Our customers inspect, solder and assemble small parts on large panels, and ask us for a low-power stereo microscope with its own bench stand.
It will be used all day by changing operators in dry, indoor workshops with dust and flux fume.

1. Volume: 3,000 a year.
2. Power: at least four repeatable settings, from 4x or less to 18x or more, with an upright image. The edge of the view must be at least half as bright as its middle.
3. Work: at least 160 mm free below the optics. It must reach the middle of panels 700 mm across, and focus on work up to 150 mm tall.
4. Operators: eye spacing 58 to 72 mm, each eye corrected by ±4 dioptres, viewing angle adjustable by at least 15 degrees. Eye lenses at least 420 mm above the work with the instrument upright.
5. Focus: at least 50 mm of travel, without creep when 1.5 kg of ring light and accessories hangs on the instrument.
6. Steadiness: the image settles within a second of a touch.
7. Stand: footprint within 320 x 300 mm, total mass below 35 kg. At full reach towards the operator, with the accessories, the righting moment is at least 1.5 times the tipping moment.
8. Safety: loosening any one clamp must not let the instrument slide down or come off the stand. A 50 N push on an eyepiece must not damage it.
9. Fits: 30 mm eyepieces (10x, 23 mm field); 76 mm instrument seats; M60 x 1 objectives; stands that take a 5/8 inch (15.875 mm) pin.
10. Units between body and eyepieces can be exchanged without tools or realignment.
11. A terminal for an earth lead.

We are an instrument maker with general machining, sheet-metal, finishing and clean assembly. We buy from foundries, moulders, extruders, presswork and spring firms, optical houses and fastener catalogues.

## Design

## What the 700 mm panel asks of the stand

The view must reach 350 mm past the upright. The boom carries its mounting pin to 274 mm from the post axis, and the optical axis lies about 160 mm further out, so the reach is about 430 mm.

I allow 5 kg on the focus drive, accessories included, and about 1 kg for the drive itself. At full reach this bends the post with 60 N x 0.43 m = 26 N m.

| Choice | Alternative | Why it loses |
|---|---|---|
| Boom on one post | Bridge over the work | Its feet stand over 700 mm apart; the limit is 320 mm |
| Cast-iron base, 315 x 295 x 32 mm | Aluminium, full 320 x 300 mm | Needs 81 mm of thickness for the same 21 kg |
| 36.9 mm post | 25 mm post | Sags 1.4 mm at the optics, against 0.3 mm |
| One objective, two parallel beams | Two inclined microscopes | Units put between body and head would shift the focus |
| Drum with fixed telescopes | Zoom | Two lens groups per eye must move in step, and a setting repeats only with added clicks |
| Tilting wedge under the head | Tilting the whole instrument | The line of sight on the work tilts too |

Post sag at the highest boom position: 26,000 N mm x 480 mm / (205,000 x 91,000) = 0.00067 rad, and x 430 mm = 0.3 mm.

The base weighs 31.5 x 29.5 x 3.2 cm x 7.2 g = 21 kg. One of 285 x 260 mm would weigh 17 kg and carry the instrument, but a 50 N push on an eyepiece at full reach would tip it: 50 N x 0.42 m = 21 N m, against 15 N m in reserve. The post stands 44 mm behind its middle, which gains righting moment towards the operator.

## Clamps that can be let go one at a time

A crossed block holds post and boom, with a hand screw at each end. A collar below it has its own screw, so either screw alone keeps the height. A dog-point screw in the boom's keyway stops roll while the reach clamp is loose, and a screw at the tail keeps the boom in the block. A washer above the mounting pin keeps the pin from dropping.

The tilt joint squeezes a 9 mm lug between two friction linings, relieved so that they grip between 22 and 28 mm diameter. With 5 N m on the M8 lever the clamp force is about 5 / (0.2 x 0.008) = 3,100 N. It holds 2 x 0.35 x 3,100 N x 12.5 mm = 27 N m.

## Focus that stays where it is left

A steel rail slides between two bronze rods in an extruded housing; three set screws hold the rods and take out play. A 17-tooth pinion of module 0.6 has a pitch radius of 5.1 mm, so 49 N turns it back with 0.25 N m. Four disc springs press two nylon washers with 200 N. Their drag is 2 x 200 N x 6.1 mm x 0.125 to 0.2 = 0.3 to 0.5 N m. A knurled ring behind one knob sets the springs up to 410 N. If it could be turned right back, the optics would run down by up to 62 mm, so the knob's skirt stops it where the springs still press with 200 N. The thrust washer under the springs is picked by thickness, to leave them 3.6 mm at that stop.

## Five powers from one drum

The 200 mm objective, 160 mm tube lenses and 10x eyepieces give 160 / 200 x 10 = 8x. For each eye the drum holds telescopes of 96/60 and 60/24 mm focal length, both 36 mm long, and a free passage. Each telescope works both ways round, so six stops give 3.2, 5, 8, 12.8 and 20x. A sprung ball in a hard steel ring centres each stop.

## Getting the eyes up, and the light with them

The riser and its ring add 56 mm. Without them the eye lenses stand about 405 mm above the work at the flattest tube angle, which is too low. The longer path cuts off the edge of the field, so each beam runs through 45 mm of dense glass, which shortens its way by 45 x (1 - 1/1.8) = 20 mm.

In the wedge a prism throws both beams forward on a mirror. The mirror's axis and the pin that drives it lie on one circle of 20 mm radius about the wedge's pivot, so the mirror turns half as far as the head, as reflection needs. Disc springs hold the wedge with 4 faces x 1,200 N x 0.15 x 4.7 mm = 3.4 N m.

In the head, roof prisms turn the image upright and bend it 45 degrees. Rhomboid prisms in two geared arms, each with 31 mm offset, set the eye spacing.

Each unit has a 45 degree dovetail that hooks under two pre-set screws. A thumbscrew draws it down, and a 3 mm pin in a 3.05 mm notch lines up the beams.

## Pieces, materials and processes at 3,000 a year

| Pieces | Material | Process and what it asks |
|---|---|---|
| Base | cast iron | sand cast, powder coated; draft, masked post seat |
| Post, boom | steel C45 | ground bar, turned and milled; chromed, blackened |
| Cross block, collar | aluminium 6061 | bar, turned and bored, anodised |
| Knuckle, tilt bolt, pinion | steel | turned, blackened; the pinion is hobbed |
| Focus housing | aluminium 6063 | extruded, sawn; guiding faces milled |
| Carrier, changer housing, riser, wedge frames, head chassis | aluminium A380 | die cast; draft, even walls, stock on seats |
| Drum | aluminium 7075 | turned, paired bores milled |
| Mount, socket and tension rings, eyepiece tubes and barrels | aluminium 6061 | turned, black anodised |
| Dovetails, lens cells, arm gears | brass | turned; the gears are cut |
| Knobs, head cover | ABS (wing knob PA6) | injection moulded; draft, even walls |
| Bellows | EPDM | compression moulded; must strip off its core |

Bought: lenses, prisms and mirror, sintered bushes, disc and wave springs, friction linings, clamp lever, ball plunger, feet and standard screws.

## Order of assembly

1. Fit feet and post, then collar, cross block and cap; slide in the boom and add its stop and key screws.
2. Hang the knuckle. Build rail, carrier and pinion into the focus housing, pick the far thrust washer, and clamp the housing to the knuckle. Add disc springs and tension ring, then press on the focus knobs.
3. Set the drum's lenses on a collimator, close the changer around the drum, and lock it in the carrier. Add the objective.
4. Cement the glass rods into the riser's floor; build the wedge with its optics and bellows.
5. Bond the head's prisms, mesh the arm gears in a jig, and shift the arm lids on an optical bench until the two images merge, before the cover and tubes hide their screws.
6. Stack riser, wedge and head; fit the eyepieces.

## Check against the brief

- **Volume:** met; every process above suits 3,000 a year. Not costed.
- **Power:** met, five settings from 3.2x to 20x, upright.
- **Edge brightness:** missed. I estimate about a third of the middle's light at the rim of the 23 mm field, and half at 16.5 to 21.5 mm diameter. Beams 24 mm apart leave no room for much wider prisms. To ask the buyer, once the light at 16.5 mm has been measured: may the view end there? If not, the beams must lie further apart, in larger housings.
- **Free distance:** met, at least 200 - 3 - 10.6 = 186 mm.
- **Panel and height of work:** met, 430 mm from the post axis, and about 180 mm tall.
- **Eye spacing:** met, 55 to 75 mm. Narrower faces are not served.
- **Dioptres:** met, ±3.1 mm of travel, which is ±5; the engraved ticks end at ±4.3.
- **Viewing angle:** met, 20 degrees.
- **Eye height:** met, about 460 mm at the flattest tube angle.
- **Focus travel:** met, 62 mm.
- **Creep:** met by calculation, 0.3 N m against 0.25 at the lowest friction; the ring gives reserve.
- **Settling time:** to be tested.
- **Footprint and mass:** footprint met by the model, 315 x 295 mm. A mass below 35 kg isn't shown: I estimate 34 kg. With only 1 kg to spare, the whole must be weighed.
- **Tipping:** met towards the operator. Righting is 21 kg x 0.145 m + 4.2 kg x 0.19 m = 3.8 kg m; tipping is 5 kg x 0.245 m + 1 kg x 0.115 m = 1.3 kg m; the ratio is 2.9. Swung off the base at full reach, I estimate 2.0 sideways and 1.8 to the rear. A push on an eyepiece still tips the stand there: sideways it makes 50 N x 0.46 m = 23 N m, against (25.2 kg x 0.135 m - 1.7 kg m) x 9.8 = 17 N m in reserve. Stops must end the swing before that; their angle has to be worked out, and how they hold on a round post along which the block also slides.
- **Loosened clamps:** met for the stand's clamps; the instrument neither slides down nor comes off, though a loosened collar drops on its own. Missed for the screws that join the units: loosened while the instrument leans far forward, they can let a unit fall. Each of these joints needs a second catch, opened by hand, that holds the unit alone; its form has to be worked out. Met for the focus tension ring: turned right back, it meets the knob with 200 N left in the springs, which keeps 0.3 N m of drag against the 0.25 needed. That holds for new nylon washers only: 0.1 mm of wear leaves about 200 N x 0.5 / 0.6 = 167 N, which is barely enough. Their wear has to be measured, and a thicker thrust washer fitted in service before it gets that far. Missed for the tilt lever: the instrument swings down when it is released, so it must be held. Sprung drag in the joint must hold it instead, with more than 49 N x 0.16 m = 8 N m. The lever takes all force off the linings, so a seat for springs that it can't slacken has to be worked out.
- **50 N on an eyepiece:** missed at full reach with the boom swung off the base, where the stand tips; otherwise to be tested. The tube sees about 16 MPa. The wedge slips to its stop first, and the focus drive and the tilt joint may slip too. At full reach towards the operator a downward push acts about 0.405 m ahead of the front feet, and 0.44 m once the wedge has slipped: 50 N x 0.44 m = 22 N m, against (3.8 - 1.3) kg m x 9.8 = 24.5 N m in reserve, so the stand stays on its feet. With the instrument leaning 30 degrees forward the push makes 50 N x 0.47 m = 23.5 N m, which must still be tried, with the focus at its highest. If the stand tips, the tail screw must move forward to shorten the reach.
- **Fits:** met, with a 30 mm eyepiece bore, 76 mm seat, M60 x 1 thread and 15.82 mm pin.
- **Exchange of units:** no tools, met; alignment after refitting to be tested.
- **Earth terminal:** fitted on the carrier; its contact through the coated joints is to be tested. Where anodising or paint insulates, the seats must be masked.
- **Dust and fume:** to be tested. Bellows and lids close the light path, but nothing is sealed.
- **All-day use:** not shown; focus drive, wedge and changer need a wear test.

## Open points

The model that follows still lacks these changes.

- Needed before release: swing stops, unit catches and tilt drag.
- Also needed before release: the buyer's answer on the field.

design.py (build123d, millimetres) builds the pieces and their assembly, and ends with product, the parts list, where each made piece names the folder of its shop programs. Its other words: bodies: what moves as one, the first standing still; joins: how the copies of a body hold; joints: a tree, each at 0 in the pose drawn; after: joints that move first; holds_by: the pair that keeps a setting, or hand, or load; stops: copies that meet at the end of a range; couples: gears, screws, belts and cables; followers: pushed along until they touch; springs: their two ends; order: each copy with the way it comes from, and how far; show: about six seconds of the product at work; comes_out: pulls right out; bends: pressed aside as the other moves; carries: the load of its use; yearly: how many are made in a year; spec: the ratings, loads, sizes and flows of such a product. Part 1 of 4:

FILE: design.py
"""Five-step stereo microscope with riser, tilting wedge and 45 degree head, on a boom stand."""
from functools import cache
from math import acos, copysign, cos, radians, sin, sqrt, tan
from typing import NamedTuple

from build123d import *


PITCH = {3: 0.5, 4: 0.7, 5: 0.8, 6: 1, 8: 1.25, 10: 1.5}  # ISO coarse threads
UP, DOWN, RIGHT, LEFT, FAR, NEAR = (0, 0, 1), (0, 0, -1), (1, 0, 0), (-1, 0, 0), (0, 1, 0), (0, -1, 0)
SIDES = (-1, 1)
STANDING = (Align.CENTER, Align.CENTER, Align.MIN)
STOCK = 0.5  # left on a die casting's seats
KNURL = 0.08  # a knurled seat is so much larger than its hole


class Drilled(NamedTuple):
    """A drilled hole. With thread, d is the major diameter and the pilot runs on to depth."""
    at: tuple
    along: tuple
    d: float
    depth: float
    thread: float = 0
    sink: float = 0
    reamed: bool = False


def polar(r, angle, z=0):
    return r * cos(radians(angle)), r * sin(radians(angle)), z


# ---- Stand. Turned pieces are rows of (diameter, z), outside and inside, from the bottom up.
FOOT_D, FOOT_H, FOOT_IN = 20, 3, 12
BASE_L, BASE_W, BASE_H, BASE_BEVEL, BASE_CORNER, BASE_DRAFT = 315, 295, 32, 6, 4, 0.6
POST_X, POST_H, CAP_H = -44, 510, 13
BAR_BORE, BAR_D = 37, 36.9  # post and boom
POST_TIP_D, POST_WELL, POINT = 16, 6, 0.3  # the post's cone sits in the drill's point
POST_SEAT = POST_WELL + POINT * (BAR_BORE - POST_TIP_D)
BASE_HOLES = [Drilled((POST_X, 0, BASE_H), DOWN, BAR_BORE, POST_WELL), Drilled((POST_X, 0, 0), UP, 11, BASE_H - POST_WELL, sink=22.4)]
POST_L = POST_SEAT + POST_H - CAP_H
POST = [(POST_TIP_D, 0), (BAR_D, POINT * (BAR_D - POST_TIP_D)), (BAR_D, POST_L - 0.3), (BAR_D - 0.6, POST_L)]
POST_HOLES = [Drilled((0, 0, 0), UP, 10, 28, 23), Drilled((0, 0, POST_L), DOWN, 10, 23, 18)]
CAP = [(8, -15), (10, -14), (10, -3), (7.6, -3), (7.6, 0), (BAR_D - 0.6, 0), (BAR_D, 0.3), (BAR_D, 7), (35, 11.5), (32, CAP_H)]
BOOM_Z, BOOM_OFF, BOOM_L, BOOM_FLAT, PIN_X, PIN_END = 374, 42, 331, 16, 60, 16
PIN_BORE = 15.875  # 5/8 inch mounting pin
BOOM = [(BAR_D - 4, PIN_END - BOOM_L), (BAR_D, PIN_END - BOOM_L + 2), (BAR_D, PIN_END - 1.5), (BAR_D - 3, PIN_END)]
TAIL = PIN_END - BOOM_L + 7
BOOM_HOLES = [Drilled((BAR_D / 2, 0, 0), LEFT, PIN_BORE, BAR_D + 2, reamed=True),
              Drilled((0, -BOOM_FLAT, 0), FAR, 8, 15, 12), Drilled((0, -BOOM_FLAT, TAIL), FAR, 4, 12, 9)]
KEYWAY_W, KEYWAY_DEEP, KEYWAY_Z, KEY_L = 5.6, 3.5, (-280, -40), 12  # under the boom: a dog-point screw in it stops roll
BLOCK_D, BLOCK_WALL = 60, 15
BLOCK_FRONT, BLOCK_BACK = BOOM_OFF + BOOM_FLAT + BLOCK_WALL, -BAR_BORE / 2 - BLOCK_WALL
BLOCK = [(BLOCK_D - 2, BLOCK_BACK), (BLOCK_D, BLOCK_BACK + 1), (BLOCK_D, BLOCK_FRONT - 1), (BLOCK_D - 2, BLOCK_FRONT)]
BLOCK_HOLES = [Drilled((0, 0, BLOCK_BACK), UP, 10, 24, 20), Drilled((0, 0, BLOCK_FRONT), DOWN, 10, 22, 18)]
KEY_HOLE = Drilled((0, -BLOCK_D / 2, BOOM_OFF), FAR, 8, 17, 14)
COLLAR_D, COLLAR_H, COLLAR_CLAMP_Z = 61, 38, 14
COLLAR = [(COLLAR_D - 3, 0), (COLLAR_D, 1.5), (COLLAR_D, COLLAR_H - 1), (COLLAR_D - 2, COLLAR_H)]
COLLAR_BORE = [(BAR_BORE + 1, 0), (BAR_BORE, 0.5), (BAR_BORE, COLLAR_H - 0.5), (BAR_BORE + 1, COLLAR_H)]
COLLAR_HOLES = [Drilled((0, COLLAR_D / 2, COLLAR_CLAMP_Z), NEAR, 10, 21, 17)]

# ---- Knobs and their studs
WALL = 2.5
KNOB_D, KNOB_TOP_D, KNOB_L, KNOB_HUB, KNOB_FLUTES = 47, 39.5, 42, 18.5, 12
KNOB_BORE, INSERT_D, INSERT_L, KNURL_L = 6, 10, KNOB_L - WALL - KNOB_HUB, 15  # each knob is moulded over a knurled brass bush
INSERT = [(INSERT_D, 0), (INSERT_D, 9), (INSERT_D - 1.4, 9), (INSERT_D - 1.4, 12), (INSERT_D, 12), (INSERT_D, INSERT_L)]
INSERT_BORE = [(KNOB_BORE, 0), (KNOB_BORE, INSERT_L)]
KNURL_D = KNOB_BORE + KNURL
STUD_L = BLOCK_WALL + 3 + KNOB_HUB
STUD = [(7, 0), (8, 0.5), (8, 2), (10, 3), (10, STUD_L - 1), (8, STUD_L), (KNURL_D, STUD_L), (KNURL_D, STUD_L + KNURL_L - 0.5), (5, STUD_L + KNURL_L)]
WING_L, WING_W, WING_H, WING_TURN, WING_STUD_L = 39, 16, 13, 38, 10.5
WING_STUD = [(6, 0), (8, 1), (8, WING_STUD_L + 4), (6.6, WING_STUD_L + 4), (6.6, WING_STUD_L + 6), (8, WING_STUD_L + 6), (8, WING_STUD_L + 10)]  # its knurled end is moulded in

# ---- Tilt joint, about its pivot
PIVOT_Z, TILT = 327, 5
LUG_R, LUG_Y, PIVOT_D, TILT_PLATE_T, LINING_T = 14, (-3, 6), 12, 4, 1.5  # a friction lining lies on each side of the lug
LAP_Y, TILT_PLATE_Y = LUG_Y[0] - LINING_T, LUG_Y[1] + LINING_T
LUG_RELIEF_D, LUG_RELIEF = 22, 0.3  # both faces grip at their rims
KNUCKLE_D, KNUCKLE_FLAT, KNUCKLE_TOP, PIN_D = 32, 12, 28, 15.82
PIN_TOP = BOOM_Z + BAR_D / 2 - PIVOT_Z
KNUCKLE_LAP = LUG_R + 3
KNUCKLE = [(KNUCKLE_D - 8, -15), (KNUCKLE_D, -11), (KNUCKLE_D, KNUCKLE_TOP - 2), (KNUCKLE_D - 4, KNUCKLE_TOP),
           (PIN_D, KNUCKLE_TOP), (PIN_D, PIN_TOP - 0.8), (PIN_D - 1.6, PIN_TOP)]
KNUCKLE_HOLE = Drilled((0, 0, PIN_TOP), DOWN, 5, 16, 13)
TAKE_UP = 0.8  # the bolt's shoulder centres the far lining, and ends so far short of the plate
BOLT_PRESS, BOLT_RUN, BOLT_L = KNUCKLE_FLAT + LAP_Y - 0.5, KNUCKLE_FLAT + TILT_PLATE_Y - TAKE_UP, 34
TILT_BOLT = [(23, -10), (25, -9), (25, 0), (PIVOT_D + KNURL, 0), (PIVOT_D + KNURL, BOLT_PRESS - 0.5), (PIVOT_D - 0.05, BOLT_PRESS), (PIVOT_D - 0.05, BOLT_RUN - 0.2),
             (PIVOT_D - 0.4, BOLT_RUN), (6, BOLT_RUN), (6, BOLT_RUN + 2), (8, BOLT_RUN + 2), (8, BOLT_L - 1), (6, BOLT_L)]

# ---- Focus drive, about the pinion
PINION_AT = (-134, 0, 81)  # from the middle of the carrier's underside
LUG_AT = (-29.5, 0, -12.5)
DRIVE_X, DRIVE_W, DRIVE_Z = (-9, 17), 34, (-39, 72)
RACK_M, BACKLASH, MESH_PLAY, PINION_TEETH, PINION_W, BUSH_D = 0.6, 0.04, 0.1, 17, 6, 12
PINION_R = RACK_M * PINION_TEETH / 2
RAIL_X, RAIL_W, RAIL_T, RAIL_L, VEE, ROD_D = 8, 22, 10, 159, 3, 5
ROD_X, ROD_Y = RAIL_X + RAIL_T / 2, RAIL_W - VEE + ROD_D / sqrt(2) + 0.04
CHANNEL_X, CHANNEL_Y, ROD_GROOVE_W = RAIL_X - 0.5, RAIL_W + 0.4, ROD_D + 0.04  # milled
RACK_W, RACK_GAPS, RACK_SCREWS = 12, (-36, 35), (5, 155)  # gaps counted from the pinion; screws from the rail's foot
RACK_T = RAIL_X - PINION_R - MESH_PLAY + RACK_M
RAIL_SCREWS = [(y, z) for y in (-12, 12) for z in (30, 110)]
RAIL_WELL = 4.8
TOP_STOP_Z, TOP_STOP_WELL, PLUG_Z = 43, 5, -35
LOW_STOP_Z = -33  # both stop screws cross the channel, and are borne at each end
ROD_SEATS, ROD_SEAT = (-35, 63), 0.5  # dimples in which the screws keep a rod from walking out
ROD_SCREWS = [(-1, ROD_SEATS[0]), *[(1, z) for z in ROD_SEATS]]  # (side, z); those on the far side set the play and the drag
ROD_HOLES = [Drilled((ROD_D / 2, 0, z - DRIVE_Z[0]), LEFT, 3.2, ROD_SEAT) for z in ROD_SEATS]
DRIVE_HOLES = [Drilled((DRIVE_X[0], 0, PLUG_Z), RIGHT, 4, 8, 6.4),
               *[Drilled((0, s * DRIVE_W, z), (0, -s, 0), *sizes) for s, z in ((-1, TOP_STOP_Z), (1, LOW_STOP_Z)) for sizes in ((5.5, 23.5), (5, 50, 47))],
               *[Drilled((ROD_X, s * DRIVE_W, z), (0, -s, 0), 3, 13, 11) for s, z in ROD_SCREWS]]
THRUST_Y, THRUST_D, THRUST_T, PINION_FLAT = DRIVE_W + 3.6, 17, 1.5, 3.3
NUT_Y, FOCUS_DISC, FOCUS_STACK = THRUST_Y + THRUST_T, (16, 8.2, 0.6, 1.05), 3.6  # four opposed disc springs give 200 N at this height
# A knurled ring behind the far knob turns a lock nut, which sets the springs from 200 to 410 N. The knob's skirt stops it
# at 200 N, and the far thrust washer is picked by thickness to suit
TENSION_Y, TENSION_D, TENSION_W, TENSION_L, TENSION_NUT_Z, TENSION_SLOT = DRIVE_W + 2.5, 46, 7, 14, 8, 13.1
TENSION_SEAT, FOCUS_KNOB_Y = NUT_Y + FOCUS_STACK - TENSION_Y, (TENSION_Y, TENSION_Y + TENSION_W)  # near, far
TENSION = [(TENSION_D - 1, 0), (TENSION_D, 0.5), (TENSION_D, TENSION_W - 0.5), (TENSION_D - 1, TENSION_W), (26, TENSION_W), (26, TENSION_L - 0.5), (25, TENSION_L)]
TENSION_BORE = [(20, 0), (20, TENSION_SEAT), (8.1, TENSION_SEAT), (8.1, TENSION_L)]
JOURNAL_D, JOURNAL = 7.96, (DRIVE_W - 12, THRUST_Y - 0.6)
SHOULDERS = [y + KNOB_HUB for y in FOCUS_KNOB_Y]
PINION_ENDS = [[(2 * PINION_R + 2 * RACK_M, PINION_W), (8, PINION_W), (8, y - 0.5), (7, y), (KNURL_D, y), (KNURL_D, y + KNURL_L - 0.5), (5.6, y + KNURL_L)] for y in SHOULDERS]
PINION = [(d, -z) for d, z in reversed(PINION_ENDS[1])] + PINION_ENDS[0]

# ---- Carrier, about the optical axis
CARRIER_BORE, CARRIER_R, CARRIER_H, CARRIER_LIP = 76, 50.5, 24, 4  # standard 76 mm seat
CARRIER_BACK, CARRIER_TOP = PINION_AT[0] + RAIL_X + RAIL_T, 156
CARRIER_POSTS, CARRIER_POST_H, CLAMP_Z = [(-72, -4), (-54, -24)], 22, 13
CARRIER_HOLES = [Drilled((0, -CARRIER_R, CLAMP_Z), FAR, 5, 19, 16), *[Drilled((x, y, CARRIER_POST_H), DOWN, 3, 10, 8) for x, y in CARRIER_POSTS]]
CARRIER_RAIL_HOLES = [Drilled((CARRIER_BACK, y, z), RIGHT, 4, 11, 8) for y, z in RAIL_SCREWS]

# ---- Objective and its ring
BEAM_Y = 12  # two beams 24 apart
RING_SCREWS, SOCKET_SCREWS = [[polar(r, a)[:2] for a in (35, 145, 215, 325)] for r in (34.75, 35.5)]
MOUNT_H, MOUNT_D, MOUNT_GROOVE_D, OBJECTIVE_THREAD = 26, CARRIER_BORE - 0.05, 73, 60  # M60 x 1
MOUNT_GROOVE = (CLAMP_Z - CARRIER_LIP - 2.6, CLAMP_Z - CARRIER_LIP + 2.6)
MOUNT = [(MOUNT_D - 1.6, 0), (MOUNT_D, 0.8), (MOUNT_D, MOUNT_GROOVE[0]), (MOUNT_GROOVE_D, MOUNT_GROOVE[0]), (MOUNT_GROOVE_D, MOUNT_GROOVE[1]),
         (MOUNT_D, MOUNT_GROOVE[1]), (MOUNT_D, MOUNT_H - 0.8), (MOUNT_D - 1.6, MOUNT_H)]
MOUNT_BORE = [(OBJECTIVE_THREAD, 0), (OBJECTIVE_THREAD, 9), (63, 9), (63, MOUNT_H)]
MOUNT_HOLES = [Drilled((x, y, MOUNT_H), DOWN, 3, 8, 6) for x, y in RING_SCREWS]
OBJECTIVE_SEAT, OBJECTIVE_EDGE, RETAINER_THREAD, RETAINER_H = -19, 8, 54, 4
BARREL = [(62, -22), (64, -21), (64, 0), (58.4, 0), (58.4, 2), (OBJECTIVE_THREAD, 2), (OBJECTIVE_THREAD, 6.3), (58.6, 7)]
BARREL_BORE = [(48, -22), (48, OBJECTIVE_SEAT), (52.1, OBJECTIVE_SEAT), (52.1, -13), (54.4, -13), (54.4, -11), (RETAINER_THREAD, -11), (RETAINER_THREAD, -4), (55, -4), (55, 7)]
RETAINER = [(RETAINER_THREAD - 1, 0), (RETAINER_THREAD, 0.5), (RETAINER_THREAD, RETAINER_H - 0.5), (RETAINER_THREAD - 1, RETAINER_H)]
RETAINER_BORE = [(47, 0), (47, RETAINER_H)]
RETAINER_HOLES = [Drilled((s * 25.1, 0, RETAINER_H), DOWN, 1.5, 2) for s in SIDES]  # for a pin spanner

# ---- Magnification changer, from its underside
CAST_WALL, DECK, DRAFT = 3, 3.5, 1
BODY_Z = CARRIER_LIP + MOUNT_H
BODY = (-82, -78, 41, 55, 61)  # plan: rear, rear corner, half width, front corner, front
BODY_W, BODY_SEAM, LID_H, AXLE_Z, WINDOW_D = BODY[2], 37, 17, 19, 47
BODY_SCREW, LID_SCREW = (-69.5, 21.5), (47, 6.5)  # (x, z) on the housing and on the lid
DRUM_D, DRUM_W, HUB_Y, DRUM_HUB_D, AXLE_D, AXLE_SEAT, SET_SCREW_Y = 48, 25.3, 33.15, 18, 10, 11, 30
DRUM_END = [(DRUM_D, DRUM_W - 0.5), (DRUM_D - 1, DRUM_W), (DRUM_HUB_D, DRUM_W), (DRUM_HUB_D, HUB_Y - 0.5), (DRUM_HUB_D - 1, HUB_Y)]
DRUM = [(d, -z) for d, z in reversed(DRUM_END)] + DRUM_END
# Telescopes of 1.6x and 2.5x. On a collimator each convex lens is centred in its wide seat and cemented,
# and each concave one is screwed to focus in its cell and lacquered
CONVEX, CONCAVE = {"Lens f96": (96, 150), "Lens f60": (60, 210)}, {"Lens fm60": (-60, 330), "Lens fm24": (-24, 30)}  # focal length, angle on the drum
GLASS, CONVEX_SIZE, CONCAVE_SIZE, CONVEX_R, CENTRING = 1.517, (17, 3.5), (13, 2), 17, 0.4  # index; diameter and thickness
CONCAVE_R = CONVEX["Lens f60"][0] + CONCAVE["Lens fm24"][0] - CONVEX_R - (CONVEX_SIZE[1] + CONCAVE_SIZE[1]) / GLASS  # afocal
CELL_D, CELL_PITCH, CELL_LEDGE, CELL_H, CELL_THREAD_R, CELL_SLOT = 16, 0.5, 0.8, 6, 13, (1.5, 1)
CELL = [(CELL_D - 0.6, -CELL_LEDGE), (CELL_D, 0.3 - CELL_LEDGE), (CELL_D, CELL_H)]
CELL_BORE = [(CONCAVE_SIZE[0] - 1, -CELL_LEDGE), (CONCAVE_SIZE[0] - 1, 0), (CONCAVE_SIZE[0] + 0.1, 0), (CONCAVE_SIZE[0] + 0.1, CELL_H)]
PASSAGES = {30: CELL_D - CELL_PITCH, 90: 17, 150: CELL_D - CELL_PITCH}  # angle: diameter
STOPS, DETENT_R, DETENT_D, DETENT_T, BALL_D, BALL_OUT, BALL_IN = 6, 19, 2.4, 1.5, 3.5, 1, 0.4  # the ball drops into holes in a hard ring
PLUNGER_Y = DRUM_W + DETENT_T + sqrt(BALL_D ** 2 - DETENT_D ** 2) / 2 - BALL_D / 2 + BALL_OUT - BALL_IN
DETENT_SCREWS = [(s * 12.5, 0) for s in SIDES]
DETENT_HOLES = [Drilled(polar(DETENT_R, 360 * k / STOPS, DETENT_T), DOWN, DETENT_D, 3) for k in range(STOPS)]
DRUM_HOLES = [*[Drilled((x, y, -DRUM_W), UP, 3, 6.2, 5.3) for x, y in DETENT_SCREWS], *[Drilled((0, DRUM_HUB_D / 2, s * SET_SCREW_Y), NEAR, 4, 7.5, 6) for s in SIDES]]
DRUM_BUSH_D, DRUM_BUSH_L, SPOT_D, SLEEVE_Y, SLEEVE_H = 16, 16, 24, 40.2, 7.8  # the sleeve seats on a spot face, round a bronze bush
SLEEVE = [(SPOT_D - 2, 0), (SPOT_D - 2, 1.2), (48, 1.2), (48, SLEEVE_H - 0.5), (47, SLEEVE_H)]
SLEEVE_BORE = [(DRUM_BUSH_D - 0.1, 0), (DRUM_BUSH_D - 0.1, SLEEVE_H)]
SLEEVE_HOLES = [Drilled((DETENT_R, 0, SLEEVE_H), DOWN, 6.5, SLEEVE_H)]  # the detent is set through it
DIAL_D, DIAL_TOP_D, DIAL_L, DIAL_FLUTES, DIAL_SEAT, DIAL_WELL, AXLE_FLAT = 46, 40.5, 35, 22, (18, 30), 2.6, 4
DIAL_Y, AXLE_Y = SLEEVE_Y + SLEEVE_H + 0.6, HUB_Y - AXLE_SEAT
AXLE_L = DIAL_Y + DIAL_SEAT[1] - AXLE_Y
AXLE = [(AXLE_D - 1, 0), (AXLE_D - 0.04, 0.5), (AXLE_D - 0.04, AXLE_L - 0.5), (AXLE_D - 1, AXLE_L)]
AXLE_FLAT_Z, AXLE_NOTCH_W = AXLE_L - 13, 6
AXLE_HOLE = Drilled((0, 0, AXLE_L), DOWN, 4, 12, 9.5)
EAR_Y, EAR_T, EAR_PLAY, EAR_SEAT = 38.2, 4, 0.03, 13
BODY_EAR, LID_EAR = LID_SCREW[1] + 4.5, BODY_SEAM - BODY_SCREW[1] + 4
BODY_HOLES = [*[Drilled((x, y, 0), UP, 3.4, 5) for x, y in RING_SCREWS], Drilled((DETENT_R, BODY_W, AXLE_Z), NEAR, 6, 13, 10.5),
              *[Drilled((BODY_SCREW[0], s * (BODY_W - 0.3), BODY_SCREW[1]), (0, -s, 0), 3.4, 5, sink=6.8) for s in SIDES],
              *[Drilled((LID_SCREW[0], s * EAR_Y, BODY_SEAM + LID_SCREW[1]), (0, -s, 0), 3, 8, 6.5) for s in SIDES]]

LID_HOLES = [*[Drilled((x, y, LID_H), DOWN, 3.4, 5) for x, y in SOCKET_SCREWS],
             *[Drilled((LID_SCREW[0], s * (BODY_W - 0.1), LID_SCREW[1]), (0, -s, 0), 3.4, 5, sink=6.8) for s in SIDES],
             *[Drilled((BODY_SCREW[0], s * EAR_Y, BODY_SCREW[1] - BODY_SEAM), (0, -s, 0), 3, 8, 6.5) for s in SIDES]]

# ---- Ring couplings: the cone hooks under two fixed screws, a thumbscrew draws it down, and a pin in a notch lines up the beams
SOCKET_D, SOCKET_BORE, SOCKET_H, SCREW_DROP, LUGS = 77, 65, 12, 4, (130, 230)
SOCKET = [(SOCKET_D - 0.6, 0), (SOCKET_D, 0.3), (SOCKET_D, SOCKET_H - 0.5), (SOCKET_D - 1, SOCKET_H)]
SOCKET_INSIDE = [(SOCKET_BORE, 0), (SOCKET_BORE, SOCKET_H)]
SOCKET_HOLES = [*[Drilled((x, y, 0), UP, 3, 8, 6) for x, y in SOCKET_SCREWS],
                *[Drilled(polar(SOCKET_D / 2, a, SOCKET_H - SCREW_DROP), polar(-1, a), 4, 12, 9.5) for a in (0, *LUGS)]]
DOVETAIL_D, NECK_D, NECK_H, DOVETAIL_H, DOVETAIL_WELL, DOVETAIL_WINDOW = 58, 52, 4.6, 9, 3, (23, 44.6, 5)
DOVETAIL = [(DOVETAIL_D, -DOVETAIL_H), (DOVETAIL_D, (NECK_D - DOVETAIL_D) / 2 - NECK_H), (NECK_D, -NECK_H), (NECK_D, 0)]
DOVETAIL_SCREWS = [polar(23, a)[:2] for a in (16, 164, 196, 344)]

TIP_R = NECK_D / 2 + SCREW_DROP + 1.5 - NECK_H  # where a 3 mm screw tip meets the cone
INDEX_D, INDEX_L, INDEX_R, INDEX_Z = 3, 18, 35, -DOVETAIL_H / 2  # the pin stands at half the dovetail's height
INDEX_SPOT_D, INDEX_SPOT_R = 5, NECK_D / 2 - 0.5  # its hole starts on a spot face at the cone's foot
INDEX_HOLE = Drilled((-INDEX_SPOT_R, 0, INDEX_Z), RIGHT, INDEX_D - 0.03, 10, reamed=True)
NOTCH_W, NOTCH_H = INDEX_D + 0.05, INDEX_D / 2 + 0.5 - INDEX_Z
GRIP_D, GRIP_L, GRIP_FLUTES, GRIP_SEAT, THUMB_STUDS = 8.8, 12.5, 14, 8, (40, 30, 65)
GRIP_HOLES = [Drilled((0, 0, 0), UP, 4, GRIP_SEAT + 2.3, GRIP_SEAT + 1.1)]

# ---- Riser, from its underside
RISER_Z = BODY_Z + BODY_SEAM + LID_H + SOCKET_H
RISER, RISER_H, FLOOR_T = (-75, -68, 41, 48, 53), 44, 4
RISER_POSTS = [(x, s * 30) for x in (-58, 38) for s in SIDES]
GLASS_ROD_D, GLASS_ROD_L, GLASS_ROD_Z = 21, 45, 1  # dense glass shortens each beam's way by 20, so that the rim of the field gets through
RISER_HOLES = [*[Drilled((x, y, RISER_H), DOWN, 3.4, 5) for x, y in SOCKET_SCREWS], *[Drilled((x, y, FLOOR_T), UP, 3, 10, 8) for x, y in RISER_POSTS]]
FLOOR_HOLES = [*[Drilled((x, y, 0), UP, 3.4, 6, sink=6.8) for x, y in RISER_POSTS], *[Drilled((x, y, 0), UP, 3, 8, 6) for x, y in DOVETAIL_SCREWS]]

# ---- Wedge. A prism throws both beams forward on a mirror. The top's pin and the mirror's axis lie on one
# circle about the wedge's pivot, so the mirror turns half as far as the top
WEDGE_Z = RISER_Z + RISER_H + SOCKET_H
WEDGE, WEDGE_MAX, WEDGE_FLOOR, ROCKER_Z, PRISM, PRISM_W, THROW = 5, 25, 5.5, 12.5, 18, 43, 20
PRISM_Z, PRISM_SEAT = ROCKER_Z - PRISM / 2, (-PRISM / 2, 11, -23.7, 23.7, 2)
CHEEK_Y, CHEEK_H, SHIM_T, ROCKER_CUT, TRUNNION_D, PIN_SEAT_D = 30.5, 12, 0.5, 15, 6, 2.97
ROCKER_Y = (CHEEK_Y + SHIM_T + 0.03, CHEEK_Y + SHIM_T + 4)  # the rockers slip over the shims, and the springs close them
MIRROR, SHEET, CRADLE_Y, CRADLE_TAB, LEVER_W = (25, 40, 3), 1.5, 23.7, (-6, 5), 7  # the mirror has end play between its pins
MIRROR_WELL = (10, 19.7)  # rear and front of the opening in which the mirror's foot swings
LEVER_TURN, LEVER_STEP = 135, 2 * THROW - 4  # a spring holds the step at the lever's end up against the pin
COIL_D, COIL_WIRE, COIL_R, COIL_Z = 5, 0.4, 34, 2.5
COIL_X, _, COIL_TOP = (Pos(THROW, 0, ROCKER_Z) * Rot(0, WEDGE / 2, 0) * Pos(-COIL_R, 0, -LEVER_W / 2)).position
COIL_Y, COIL_L = CRADLE_Y - SHEET / 2, round(COIL_TOP - COIL_Z, 1)
WEDGE_HOLES = [*[Drilled((x, y, 0), UP, 3, 9, 7) for x, y in DOVETAIL_SCREWS],
               *[Drilled((0, s * CHEEK_Y, ROCKER_Z), (0, -s, 0), 5, 11, 8.5) for s in SIDES],
               *[Drilled((THROW, s * CHEEK_Y, ROCKER_Z), (0, -s, 0), PIN_SEAT_D, 8, reamed=True) for s in SIDES]]
SEAT_Z, HEAD_X, BOSS_Z, RIM_SLOPE = 25, 19, 17, 10.5  # from the wedge's pivot
RIM = Plane(Pos(0, 0, 9.7) * Rot(0, -RIM_SLOPE, 0))
SHIELD_RIM, SHIELD_TOP = (-60.5, -50.5, 40, 46, 59.5), (-58.5, -48.5, 38, 44.5, 57.5)  # plan: rear, corner x and y, half width, front
TOP_HOLES = [Drilled((SHIELD_TOP[0] - 1, 0, SEAT_Z - SCREW_DROP), RIGHT, 4.2, 35), Drilled((SHIELD_TOP[0] + 34, 0, SEAT_Z - SCREW_DROP), RIGHT, 4, 16, 14),
             *[Drilled(tuple(Vector(HEAD_X, 0) + polar(-47, a, SEAT_Z - SCREW_DROP)), polar(1, a), 4, 21, 18) for a in LUGS],
             *[Drilled((0, s * ROCKER_Y[1], 0), (0, -s, 0), TRUNNION_D, 7, reamed=True) for s in SIDES],
             Drilled((-THROW, ROCKER_Y[1], 0), NEAR, PIN_SEAT_D, 7, reamed=True)]
WEDGE_DISC, WEDGE_STACK = (12.5, 6.2, 0.7, 1), 3  # two opposed pairs give 1200 N when the screw's shoulder seats
TRUNNION_L = ROCKER_Y[1] + SHIM_T + WEDGE_STACK - CHEEK_Y
TRUNNION = [(4, -6.3), (5, -5.8), (5, -1.4), (3.9, -1.4), (3.9, 0), (TRUNNION_D - 0.03, 0), (TRUNNION_D - 0.03, TRUNNION_L), (11, TRUNNION_L), (11, TRUNNION_L + 1.5), (10, TRUNNION_L + 2)]
TRUNNION_SLOT = (1, 1)
CRADLE_HOLES = [Drilled((0, s * CRADLE_Y, 0), (0, -s, 0), 3.05, 4, reamed=True) for s in SIDES]
FOLDS = [(5.4, 2.5, (-58, -49, 40, 47, 51)), (9.4, 5, (-46, -40, 34.5, 43.5, 47)),
         (13.5, 5.5, (-62, -50, 41, 48, 57.5)), (17, 6.5, (-46, -40, 35, 44, 52.5))]  # ridge, valley, ridge, valley: height, slope, plan
BELLOWS_FOOT, FOLD_T = (-55, -46, 37, 43, 44), 1
FOOT_GROOVE_D, FOOT_GROOVE_Z, RUBBER, BEAD = 73, 1.2, 1.5, 1.2  # the bellows is stretched into a groove in the base and over a bead on the top

# ---- Binocular head, from its seat
HEAD_FLOOR, ROOF_Z, ROOF_W, ROOF_IN, TUBE_LENS_D, TUBE_LENS_T, TUBE_LENS_Z, LIGHT_D = 4, 4.4, 20, 12.5, 20.1, 4, 2.9, 19
FIN_Y, FIN_H = BEAM_Y - ROOF_W / 2 - 0.05, 8  # the roof prisms are cemented by their sides, which carry no light
TUBES = Pos(0, 0, ROOF_Z + ROOF_IN * tan(radians(22.5))) * Rot(0, 45, 0)  # z along the tubes, from the bend of the beams
FLANGE_SLOPE, FLANGE_T = 5, 2.5
HEAD_SET = -2  # the bowl and the cover lie so far behind the beams
FLANGE = Pos(HEAD_SET, 0, 17.5) * Rot(0, FLANGE_SLOPE, 0)  # the cover's seat
COVER_WALL, COVER_FACE, COVER_NOSE, COVER_TOP, COVER_NOSE_W, COVER_W = 2.2, 36.9, -86, 55.5, 41, 62
COVER_RIM = [(-88, -2.8), (-14, -8.3), (62, -2.8)]
COVER_SCREWS = [(x, s * y) for x, y in ((-72, 28), (39, 51)) for s in SIDES]
# Each arm turns in grease on a steel plate, between its gear and a nut. The nut presses a wave washer to within 0.05 of flat,
# so that the arm has drag but can't rock
ARM_NUT_Z, ARM_NUT_D, ARM_NUT_H, ARM_NUT_SLOT, WAVE_T, PLATE_T, HUB_D, FINE = 5.4, 23.6, 2, (1.5, 0.4), 0.4, 3, 21, 0.5  # M21 x 0.5
GEAR_M, GEAR_W, GEAR_TEETH = 0.4, 2.2, 60
PLATE_Z = ARM_NUT_Z + ARM_NUT_H + WAVE_T + 0.05
GEAR_Z, ARM_Z = PLATE_Z + PLATE_T, PLATE_Z + PLATE_T + GEAR_W
ARM_L, ARM_R, ARM_END_R, ARM_H, ARM_FLOOR, RHOMBOID, ARM_POCKET = 31, 11.7, 19, 21.4, 1.2, 20, 20.4
ARM_FLANK = acos((ARM_R - ARM_END_R) / ARM_L) / radians(1)
HUB = [(HUB_D - 0.7, ARM_NUT_Z - ARM_Z), (HUB_D - 0.04, ARM_NUT_Z - ARM_Z + 0.3), (HUB_D - 0.04, 0)]
ARM_NUT, ARM_NUT_BORE = [[(d, 0), (d, ARM_NUT_H)] for d in (ARM_NUT_D, HUB_D)]
EYES, EYES_NARROW, EYES_WIDE = 47, 60, 34.5  # the arms' angle: 66, 55 and 75 mm between the eyes
# A lid shuts each prism pocket, and the cover's slot. It carries the tube, and is shifted on its wide holes until the two images merge
ARM_LID_T, SHUTTER_TURN, SHUTTER_W, ARM_THREAD, ARM_PITCH, ARM_LID_HOLE, TUBE_NECK_D = 4, 23, 31.2, 24, 0.75, (4, 7, 2), 26
ARM_SCREWS = [(ARM_L, s * 16) for s in SIDES]
ARM_HOLES = [Drilled((x, y, ARM_H), DOWN, 3, 9, 7) for x, y in ARM_SCREWS]


def flank_stop(normal, y):
    """The place at y of an M4 screw whose head stops the far arm, when a flank of it looks along normal."""
    return (ARM_R + 3.5 - (y - BEAM_Y) * sin(radians(normal))) / cos(radians(normal))


PLATE_SCREWS = [(flank_stop(90 + EYES_WIDE - ARM_FLANK, 32), s * 32) for s in SIDES]
NARROW_STOP, PLATE_X, PLATE_Y = flank_stop(90 + EYES_NARROW + ARM_FLANK, 0), (-19, 14), 37
PLATE_HOLES = [*[Drilled((x, y, PLATE_T), DOWN, 4.5, 6) for x, y in PLATE_SCREWS], Drilled((NARROW_STOP, 0, PLATE_T), DOWN, 4, 8, 6),
               *[Drilled((0, s * BEAM_Y, PLATE_T), DOWN, HUB_D, 6, reamed=True) for s in SIDES]]
CHASSIS_HOLES = [*[Drilled((x, y, 0), UP, 3, 7.5, 6) for x, y in DOVETAIL_SCREWS],
                 *[Drilled(tuple((FLANGE * Pos(x, y)).position), tuple(-Plane(FLANGE).z_dir), 3.2, 4) for x, y in COVER_SCREWS],
                 *[Drilled(tuple((TUBES * Pos(x, y, PLATE_Z)).position), (-sqrt(0.5), 0, -sqrt(0.5)), 4, 7.5, 6.2) for x, y in PLATE_SCREWS]]
GEAR = [(GEAR_M * (GEAR_TEETH + 2), 0), (GEAR_M * (GEAR_TEETH + 2), GEAR_W)]
GEAR_INSIDE = [(HUB_D, 0), (HUB_D, GEAR_W)]

# ---- Tubes and eyepieces
EYEPIECE_D, TUBE_L, TUBE_COLLAR_D, TUBE_COLLAR_Z, LOCK_DROP, LOCK_TURN = 30, 81.5, 41, 63, 4.5, 35  # standard 30 mm eyepieces; their field stops lie at the tube lenses' focus
TUBE = [(ARM_THREAD - 0.8, -3.9), (ARM_THREAD, -3.5), (ARM_THREAD, -1.1), (ARM_THREAD - 1, -1.1), (ARM_THREAD - 1, 0), (TUBE_NECK_D, 0), (TUBE_NECK_D, 3.2), (41, 3.2), (41, 4), (35.5, 9),
        (35.5, TUBE_COLLAR_Z), (TUBE_COLLAR_D - 1, TUBE_COLLAR_Z), (TUBE_COLLAR_D, TUBE_COLLAR_Z + 0.5), (TUBE_COLLAR_D, TUBE_L - 0.5), (TUBE_COLLAR_D - 1, TUBE_L)]
TUBE_BORE = [(21, -3.9), (21, 8), (25, 8), (25, TUBE_L - 24), (EYEPIECE_D, TUBE_L - 24), (EYEPIECE_D, TUBE_L - 0.5), (EYEPIECE_D + 1, TUBE_L)]
TUBE_HOLES = [Drilled((TUBE_COLLAR_D / 2, 0, TUBE_L - LOCK_DROP), LEFT, 3, 9, 7)]
LOCK_SCREW = [(2, 0), (3, 0.5), (3, 8), (6, 8), (7, 8.5), (7, 11.5), (6, 12)]
RING_D, RING_H, FIELD_D = 48, 15.5, 23
FIELD_Z, SPIGOT_D, SPIGOT_L, SPIGOT_PLAY = -6.6, 36, 12.5, 0.08  # damping grease fills the play
DIOPTRE_LEAD, DIOPTRE_TURN = 7.5, 300  # from -5 to +5 dioptres
GROOVE_W, GROOVE_R, GUIDE_TURN, GUIDE_DROP = 2.1, 16.5, 145, 3  # the sleeve's helix runs on a dog-point screw
EYEPIECE = [(EYEPIECE_D - 1.5, -22), (EYEPIECE_D - 0.04, -21), (EYEPIECE_D - 0.04, 0), (TUBE_COLLAR_D, 0), (TUBE_COLLAR_D, 1.5), (RING_D - 2, 1.5), (RING_D, 2.5), (RING_D, RING_H)]
EYEPIECE_BORE = [(27, -22), (27, FIELD_Z), (FIELD_D, FIELD_Z), (FIELD_D, FIELD_Z + 1), (27, FIELD_Z + 1), (27, 2.5), (SPIGOT_D, 2.5), (SPIGOT_D, RING_H)]
TICKS, TICK_D, TICK_L, TICK_DEEP = range(-130, 131, 10), 1.5, 7.5, 0.25  # three to a dioptre, to 4.3 each way
EYEPIECE_HOLES = [*[Drilled(polar(RING_D / 2, s * a, 6), polar(-1, s * a), 2, 0.2) for a in (30, 50, 70, 90) for s in SIDES],
                  Drilled(polar(RING_D / 2, GUIDE_TURN, RING_H - GUIDE_DROP), polar(-1, GUIDE_TURN), 3, 9, 7.5)]
CUP_D, CUP_H, DOUBLET_Z, SINGLET_Z = 45.5, 18, -8.5, 3
CUP = [(SPIGOT_D - 0.6, -SPIGOT_L), (SPIGOT_D - SPIGOT_PLAY, 0.3 - SPIGOT_L), (SPIGOT_D - SPIGOT_PLAY, 0), (CUP_D - 1, 0), (CUP_D, 0.5), (CUP_D, CUP_H - 1.5), (CUP_D - 3, CUP_H)]
CUP_BORE = [(23.5, -SPIGOT_L), (23.5, DOUBLET_Z), (26.1, DOUBLET_Z), (26.1, SINGLET_Z), (28.1, SINGLET_Z), (28.1, 8), (38, 12), (39, CUP_H)]
GROOVE_END, STOP_TURN = 0.6 - GUIDE_DROP, DIOPTRE_TURN + 7
CUP_HOLES = [Drilled(polar(SPIGOT_D / 2, GUIDE_TURN - STOP_TURN, -GUIDE_DROP - DIOPTRE_LEAD * STOP_TURN / 360), polar(-1, GUIDE_TURN - STOP_TURN), 2.05, 4.1),
             Drilled(polar(CUP_D / 2, -DIOPTRE_TURN / 2, 2.5), polar(-1, -DIOPTRE_TURN / 2), 2, 0.2)]  # a stop pin in the groove, and the index


# ---- Features that many pieces share
def on(at, along, x_dir=None):
    """A place whose z axis points along."""
    return Plane(at, x_dir=x_dir, z_dir=along).location


def turned(outside, inside=None):
    inside = inside or [(0, outside[0][1]), (0, outside[-1][1])]
    with BuildPart() as part:
        with BuildSketch(Plane.XZ):
            Polygon(*[(d / 2, z) for d, z in outside + inside[::-1]], align=None)
        revolve(axis=Axis.Z)
    return part.part


def drill(holes):
    """Cuts the holes, with their drill points, out of the part being built."""
    for hole in holes:
        pilot = hole.d - PITCH[hole.d] if hole.thread else hole.d
        rows = [(hole.sink, -0.5), (hole.sink, 0), (hole.d, (hole.sink - hole.d) / 2)] if hole.sink else [(hole.d, -0.5)]
        if hole.thread:
            rows += [(hole.d, hole.thread), (pilot, hole.thread)]
        tool = turned(rows + [(pilot, hole.depth), (0.02, hole.depth + POINT * pilot)])
        add(on(hole.at, hole.along) * tool, mode=Mode.SUBTRACT)


def drilled(blank, holes):
    with BuildPart() as part:
        add(blank)
        drill(holes)
    return part.part


def tapered(plan, z, height, draft):
    """The plan at z, drawn out by height; it narrows as it goes, or widens if draft is negative."""
    with BuildPart() as part:
        if draft < 0:
            plan = offset(plan, abs(height) * tan(radians(-draft)), kind=Kind.INTERSECTION, mode=Mode.PRIVATE)
            z, height = z + height, -height
        face = plan.face() if plan.face().normal_at().Z * height > 0 else -plan.face()
        extrude(Pos(0, 0, z) * face, abs(height), taper=abs(draft))
    return part.part


def rounded(core, end, r=1):
    """A core with the edges of its lower (0) or upper (-1) end rounded."""
    return core.fillet(r, core.edges().group_by(Axis.Z)[end])


def oblong(x0, x1, y0, y1, r):
    with BuildSketch() as plan:
        with Locations(((x0 + x1) / 2, (y0 + y1) / 2)):
            RectangleRounded(abs(x1 - x0), abs(y1 - y0), r)
    return plan.sketch


def bowed(sizes, inset, r):
    """A housing's plan: straight sides and bowed ends."""
    rear, rear_corner, w, front_corner, front = [v - inset if v > 0 else v + inset for v in sizes]
    with BuildSketch() as plan:
        with BuildLine():
            Line((rear_corner, -w), (front_corner, -w))
            ThreePointArc((front_corner, -w), (front, 0), (front_corner, w))
            Line((front_corner, w), (rear_corner, w))
            ThreePointArc((rear_corner, w), (rear, 0), (rear_corner, -w))
        make_face()
        fillet(plan.vertices(), r)
    return plan.sketch


def shield(sizes, inset=0):
    """The wedge's plan: a bowed back and a round front."""
    rear, x, y, w, front = [v - inset if v > 0 else v + inset for v in sizes]
    with BuildSketch() as plan:
        with BuildLine():
            ThreePointArc((front - w, -w), (front, 0), (front - w, w))
            TangentArc((front - w, w), (x, y), tangent=(-1, 0))
            ThreePointArc((x, y), (rear, 0), (x, -y))
            TangentArc((front - w, -w), (x, -y), tangent=(-1, 0))
        make_face()
        fillet(plan.vertices().group_by(Axis.X)[0], 4)
    return plan.face()


def gear_outline(m, teeth):
    """Involute teeth of 20 degrees, one of them on +x."""
    pitch_r = m * teeth / 2
    base_r, tip_r, root_r, foot_r = pitch_r * cos(radians(20)), pitch_r + m, pitch_r - 1.25 * m, pitch_r - 0.75 * m
    def involute(r):
        return (tan(acos(base_r / r)) - acos(base_r / r)) / radians(1)
    def flank(r, side):
        return side * (90 / teeth - BACKLASH / 2 / pitch_r / radians(1) + involute(pitch_r) - involute(max(r, base_r)))
    with BuildSketch() as outline:
        with BuildLine():
            for a in [360 * k / teeth for k in range(teeth)]:
                rise, fall = [[polar(r, a + flank(r, s)) for r in (foot_r, pitch_r, tip_r)] for s in SIDES]
                ThreePointArc(*rise)
                Line(rise[-1], fall[-1])
                ThreePointArc(*fall)
                ThreePointArc(fall[0], polar(root_r, a + 180 / teeth), polar(foot_r, a + 360 / teeth + flank(foot_r, -1)))
        make_face()
    return outline.sketch


# ---- Stand
def base_plan(inset, corner):
    with BuildSketch() as plan:
        Rectangle(BASE_L - 2 * inset, BASE_W - 2 * inset)
        chamfer(plan.vertices(), corner)
    return plan.sketch


def cast_base():
    with BuildPart() as base:
        loft([Pos(0, 0, z) * base_plan(inset, corner) for z, inset, corner in
              ((0, 0, BASE_CORNER), (BASE_H - BASE_BEVEL, BASE_DRAFT, BASE_CORNER), (BASE_H, BASE_BEVEL, 1))], ruled=True)
    return base.part


def make_base():
    return drilled(cast_base(), BASE_HOLES)


def make_post():
    return drilled(turned(POST), POST_HOLES)


def make_post_cap():
    return turned(CAP)


def make_collar():
    return drilled(turned(COLLAR, COLLAR_BORE), COLLAR_HOLES)


def make_cross_block():
    with BuildPart() as block:
        add(turned(BLOCK))
        Cylinder(BAR_BORE / 2, BLOCK_D + 2, rotation=(90, 0, 0), mode=Mode.SUBTRACT)  # post
        with Locations((0, 0, BOOM_OFF)):
            Cylinder(BAR_BORE / 2, BLOCK_D + 2, rotation=(0, 90, 0), mode=Mode.SUBTRACT)  # boom
        drill([*BLOCK_HOLES, KEY_HOLE])
    return block.part


def make_boom():
    with BuildPart() as boom:
        add(turned(BOOM))
        split(bisect_by=Plane.XZ.offset(BOOM_FLAT), keep=Keep.BOTTOM)
        with BuildSketch(Plane.YZ.offset(BAR_D / 2 - KEYWAY_DEEP)), Locations((0, sum(KEYWAY_Z) / 2)):
            SlotCenterToCenter(KEYWAY_Z[1] - KEYWAY_Z[0], KEYWAY_W, rotation=90)
        extrude(amount=KEYWAY_DEEP, mode=Mode.SUBTRACT)
        drill(BOOM_HOLES)
    return boom.part


def make_knob_insert():
    return turned(INSERT, INSERT_BORE)


def make_knob():
    with BuildPart() as knob:
        Cone(KNOB_D / 2, KNOB_TOP_D / 2, KNOB_L, align=STANDING)
        fillet(knob.edges().sort_by(Axis.Z)[-1], 0.6)
        with PolarLocations(KNOB_TOP_D / 2 + 6, KNOB_FLUTES):  # flutes that fade toward the skirt
            with Locations(Pos(0, 0, KNOB_L) * Rot(0, -6.7, 0)):
                Cylinder(7, 2 * KNOB_L, mode=Mode.SUBTRACT)
        add(rounded(turned([(KNOB_D - 2 * WALL, 0), (KNOB_TOP_D - 2 * WALL - 0.4, KNOB_L - WALL)]), -1, 0.5), mode=Mode.SUBTRACT)
        with Locations((0, 0, KNOB_HUB)):  # hub
            Cone(INSERT_D / 2 + WALL, INSERT_D / 2 + WALL + 0.4, INSERT_L, align=STANDING)
            add(turned(INSERT), mode=Mode.SUBTRACT)
        Cylinder(1.5, KNOB_L, align=STANDING, mode=Mode.SUBTRACT)
    return knob.part


def make_clamp_stud():
    return turned(STUD)


def wing_plan(inset):
    with BuildSketch() as plan:
        with BuildLine():
            for s in SIDES:
                ThreePointArc((-WING_L / 2 + 1.6 * inset, 0), (0, s * (WING_W / 2 - inset)), (WING_L / 2 - 1.6 * inset, 0))
        make_face()
        fillet(plan.vertices(), 2.5 - inset / 2)
    return plan.sketch

def make_wing_knob():
    with BuildPart() as wing:
        add(tapered(wing_plan(0), 0, WING_H, 2))
        fillet(wing.edges().group_by(Axis.Z)[-1], 1.5)
        add(tapered(wing_plan(2), 0, WING_H - WALL, 2), mode=Mode.SUBTRACT)
        add(tapered(oblong(-6, 6, -6.2, 6.2, 0.5), 0, WING_H - WALL, -1))  # hub
        add(Pos(0, 0, -WING_STUD_L) * make_wing_stud(), mode=Mode.SUBTRACT)
    return wing.part


def make_wing_stud():
    return turned(WING_STUD)

def make_knuckle():
    with BuildPart() as knuckle:
        add(turned(KNUCKLE))
        split(bisect_by=Plane.XZ.offset(KNUCKLE_FLAT), keep=Keep.BOTTOM)
        with Locations((0, LAP_Y, KNUCKLE_LAP)):
            Box(40, 40, 40, align=(Align.CENTER, Align.MIN, Align.MAX), mode=Mode.SUBTRACT)
        Cylinder(PIVOT_D / 2, 40, rotation=(90, 0, 0), mode=Mode.SUBTRACT)
        drill([KNUCKLE_HOLE])
    return knuckle.part


def make_tilt_bolt():
    return turned(TILT_BOLT)


def make_tilt_plate():
    """The lug's second friction face: its square end bears under the knuckle's lap."""
    with BuildPart() as plate:
        with BuildSketch():
            Circle(LUG_R)
            Rectangle(KNUCKLE_LAP - 0.2, 2 * LUG_R, align=(Align.MIN, Align.CENTER))
            fillet(vertices().group_by(Axis.X)[-1], 2)
            Circle(4.15, mode=Mode.SUBTRACT)
        extrude(amount=TILT_PLATE_T)
    return plate.part


# ---- Focus drive
def drive_section():
    """The extruded section: a channel with stock on its legs, and a rib for the lug."""
    with BuildSketch() as section:
        add(oblong(*DRIVE_X, -DRIVE_W, DRIVE_W, 1))
        with Locations((LUG_AT[0] - LUG_R, LUG_Y[0])):
            Rectangle(DRIVE_X[0] - LUG_AT[0] + LUG_R, LUG_Y[1] - LUG_Y[0], align=Align.MIN)
        add(oblong(CHANNEL_X, 30, STOCK - CHANNEL_Y, CHANNEL_Y - STOCK, 0.5), mode=Mode.SUBTRACT)
        add(oblong(-4, 30, -7, 7, 1), mode=Mode.SUBTRACT)
    return section.sketch


def make_focus_housing():
    with BuildPart() as housing:
        extrude(Pos(0, 0, DRIVE_Z[0]) * drive_section(), DRIVE_Z[1] - DRIVE_Z[0], dir=UP)
        with BuildSketch(Plane.XZ):
            with Locations((DRIVE_X[0], 0)):
                Rectangle(60, 200, align=(Align.MIN, Align.CENTER))
            with Locations((LUG_AT[0] + LUG_R, LUG_AT[2])):
                SlotCenterToCenter(2 * LUG_R, 2 * LUG_R)
            fillet([v for v in vertices() if abs(v.X - DRIVE_X[0]) < 0.1 and abs(v.Y) < 50], 5)
            with Locations((0, 0), (LUG_AT[0], LUG_AT[2])):
                Circle(PIVOT_D / 2, mode=Mode.SUBTRACT)
        extrude(amount=DRIVE_W, both=True, mode=Mode.INTERSECT)
        with BuildSketch():  # the channel, and grooves for the guide rods
            with Locations((CHANNEL_X, 0)):
                Rectangle(20, 2 * CHANNEL_Y, align=(Align.MIN, Align.CENTER))
            with Locations((ROD_X, 0)):
                Rectangle(ROD_GROOVE_W, 2 * ROD_Y + ROD_D)
        extrude(amount=RAIL_L, both=True, mode=Mode.SUBTRACT)
        with Locations(on((0, -DRIVE_W, TOP_STOP_Z), FAR)):
            Cylinder(5, TOP_STOP_WELL, align=STANDING, mode=Mode.SUBTRACT)
        with Locations(*[on((LUG_AT[0], y, LUG_AT[2]), FAR) for y in LUG_Y]):
            Cylinder(LUG_RELIEF_D / 2, 2 * LUG_RELIEF, mode=Mode.SUBTRACT)
        drill(DRIVE_HOLES)
    return housing.part


def make_guide_rod():
    with BuildPart() as rod:
        Cylinder(ROD_D / 2, DRIVE_Z[1] - DRIVE_Z[0], align=STANDING)
        drill(ROD_HOLES)
    return rod.part


def make_rail():
    with BuildPart() as rail:
        with BuildSketch():
            Rectangle(RAIL_T, 2 * RAIL_W, align=(Align.MIN, Align.CENTER))
            with Locations((RAIL_T / 2, -RAIL_W), (RAIL_T / 2, RAIL_W)):
                RegularPolygon(VEE, 4, mode=Mode.SUBTRACT)
        extrude(amount=RAIL_L)
        with Locations(*[on((0, y, z), LEFT) for y, z in RAIL_SCREWS]):
            CounterBoreHole(2.25, 4, RAIL_WELL)
        with Locations(*[on((0, 0, z), LEFT) for z in RACK_SCREWS]):
            Hole(2)
    return rail.part


def make_rack():
    """Its origin is on the pitch line, in the gap that faces the pinion."""
    step, slope = RACK_M * radians(180), tan(radians(20))
    top, bottom = step / 4 + BACKLASH / 2 + RACK_M * slope, step / 4 + BACKLASH / 2 - 1.25 * RACK_M * slope
    with BuildPart() as rack:
        with BuildSketch(Plane.XZ):
            with Locations((-RACK_M, -PINION_AT[2])):
                Rectangle(RACK_T, RAIL_L + 1, align=Align.MIN)
            with Locations(*[(0, k * step) for k in range(RACK_GAPS[0], RACK_GAPS[1] + 1)]):
                Polygon((-RACK_M, -top), (1.25 * RACK_M, -bottom), (1.25 * RACK_M, bottom), (-RACK_M, top), align=None, mode=Mode.SUBTRACT)
        extrude(amount=RACK_W / 2, both=True)
        with Locations(*[on((0, 0, z - PINION_AT[2]), LEFT) for z in RACK_SCREWS]):
            Hole(2.25)
    return rack.part


def make_pinion():
    with BuildPart() as pinion:
        extrude(gear_outline(RACK_M, PINION_TEETH), PINION_W, both=True)
        for end, turn in zip(PINION_ENDS, (0, 180)):
            with BuildPart(mode=Mode.PRIVATE) as shaft:
                add(turned(end[1:]))
                add(turned([(9, z) for z in JOURNAL], [(JOURNAL_D, z) for z in JOURNAL]), mode=Mode.SUBTRACT)
                with Locations((PINION_FLAT, 0, JOURNAL[1])):
                    Box(2, 10, 30, align=(Align.MIN, Align.CENTER, Align.MIN), mode=Mode.SUBTRACT)
            add(Rot(turn, 0, 0) * shaft.part)
    return pinion.part


def make_tension_ring():
    with BuildPart() as ring:
        add(turned(TENSION, TENSION_BORE))
        with Locations((0, 0, TENSION_NUT_Z)):
            Box(TENSION_D, TENSION_SLOT, TENSION_L, align=STANDING, mode=Mode.SUBTRACT)
    return ring.part


def washer_key():
    with BuildSketch() as hole:
        Circle(4.02)
        split(bisect_by=Plane.YZ.offset(PINION_FLAT + 0.02), keep=Keep.BOTTOM)
    return hole.sketch


def make_thrust_washer():
    """Keyed to the pinion, so that it rubs on the friction washer and leaves the nut alone."""
    with BuildPart() as washer:
        Cylinder(THRUST_D / 2, THRUST_T, align=STANDING)
        extrude(washer_key(), THRUST_T, dir=UP, mode=Mode.SUBTRACT)
    return washer.part


def carrier_plan(inset):
    with BuildSketch() as plan:
        r, w, back = CARRIER_R - inset, DRIVE_W - inset, CARRIER_BACK - 6
        reach = sqrt(back ** 2 + w ** 2)
        touch = (acos(back / reach) - acos(r / reach)) / radians(1)
        with BuildLine():
            Polyline(polar(r, touch), (back, w), (back, -w), polar(r, -touch))
            ThreePointArc(polar(r, -touch), (r, 0), polar(r, touch))
        make_face()
    return plan.sketch
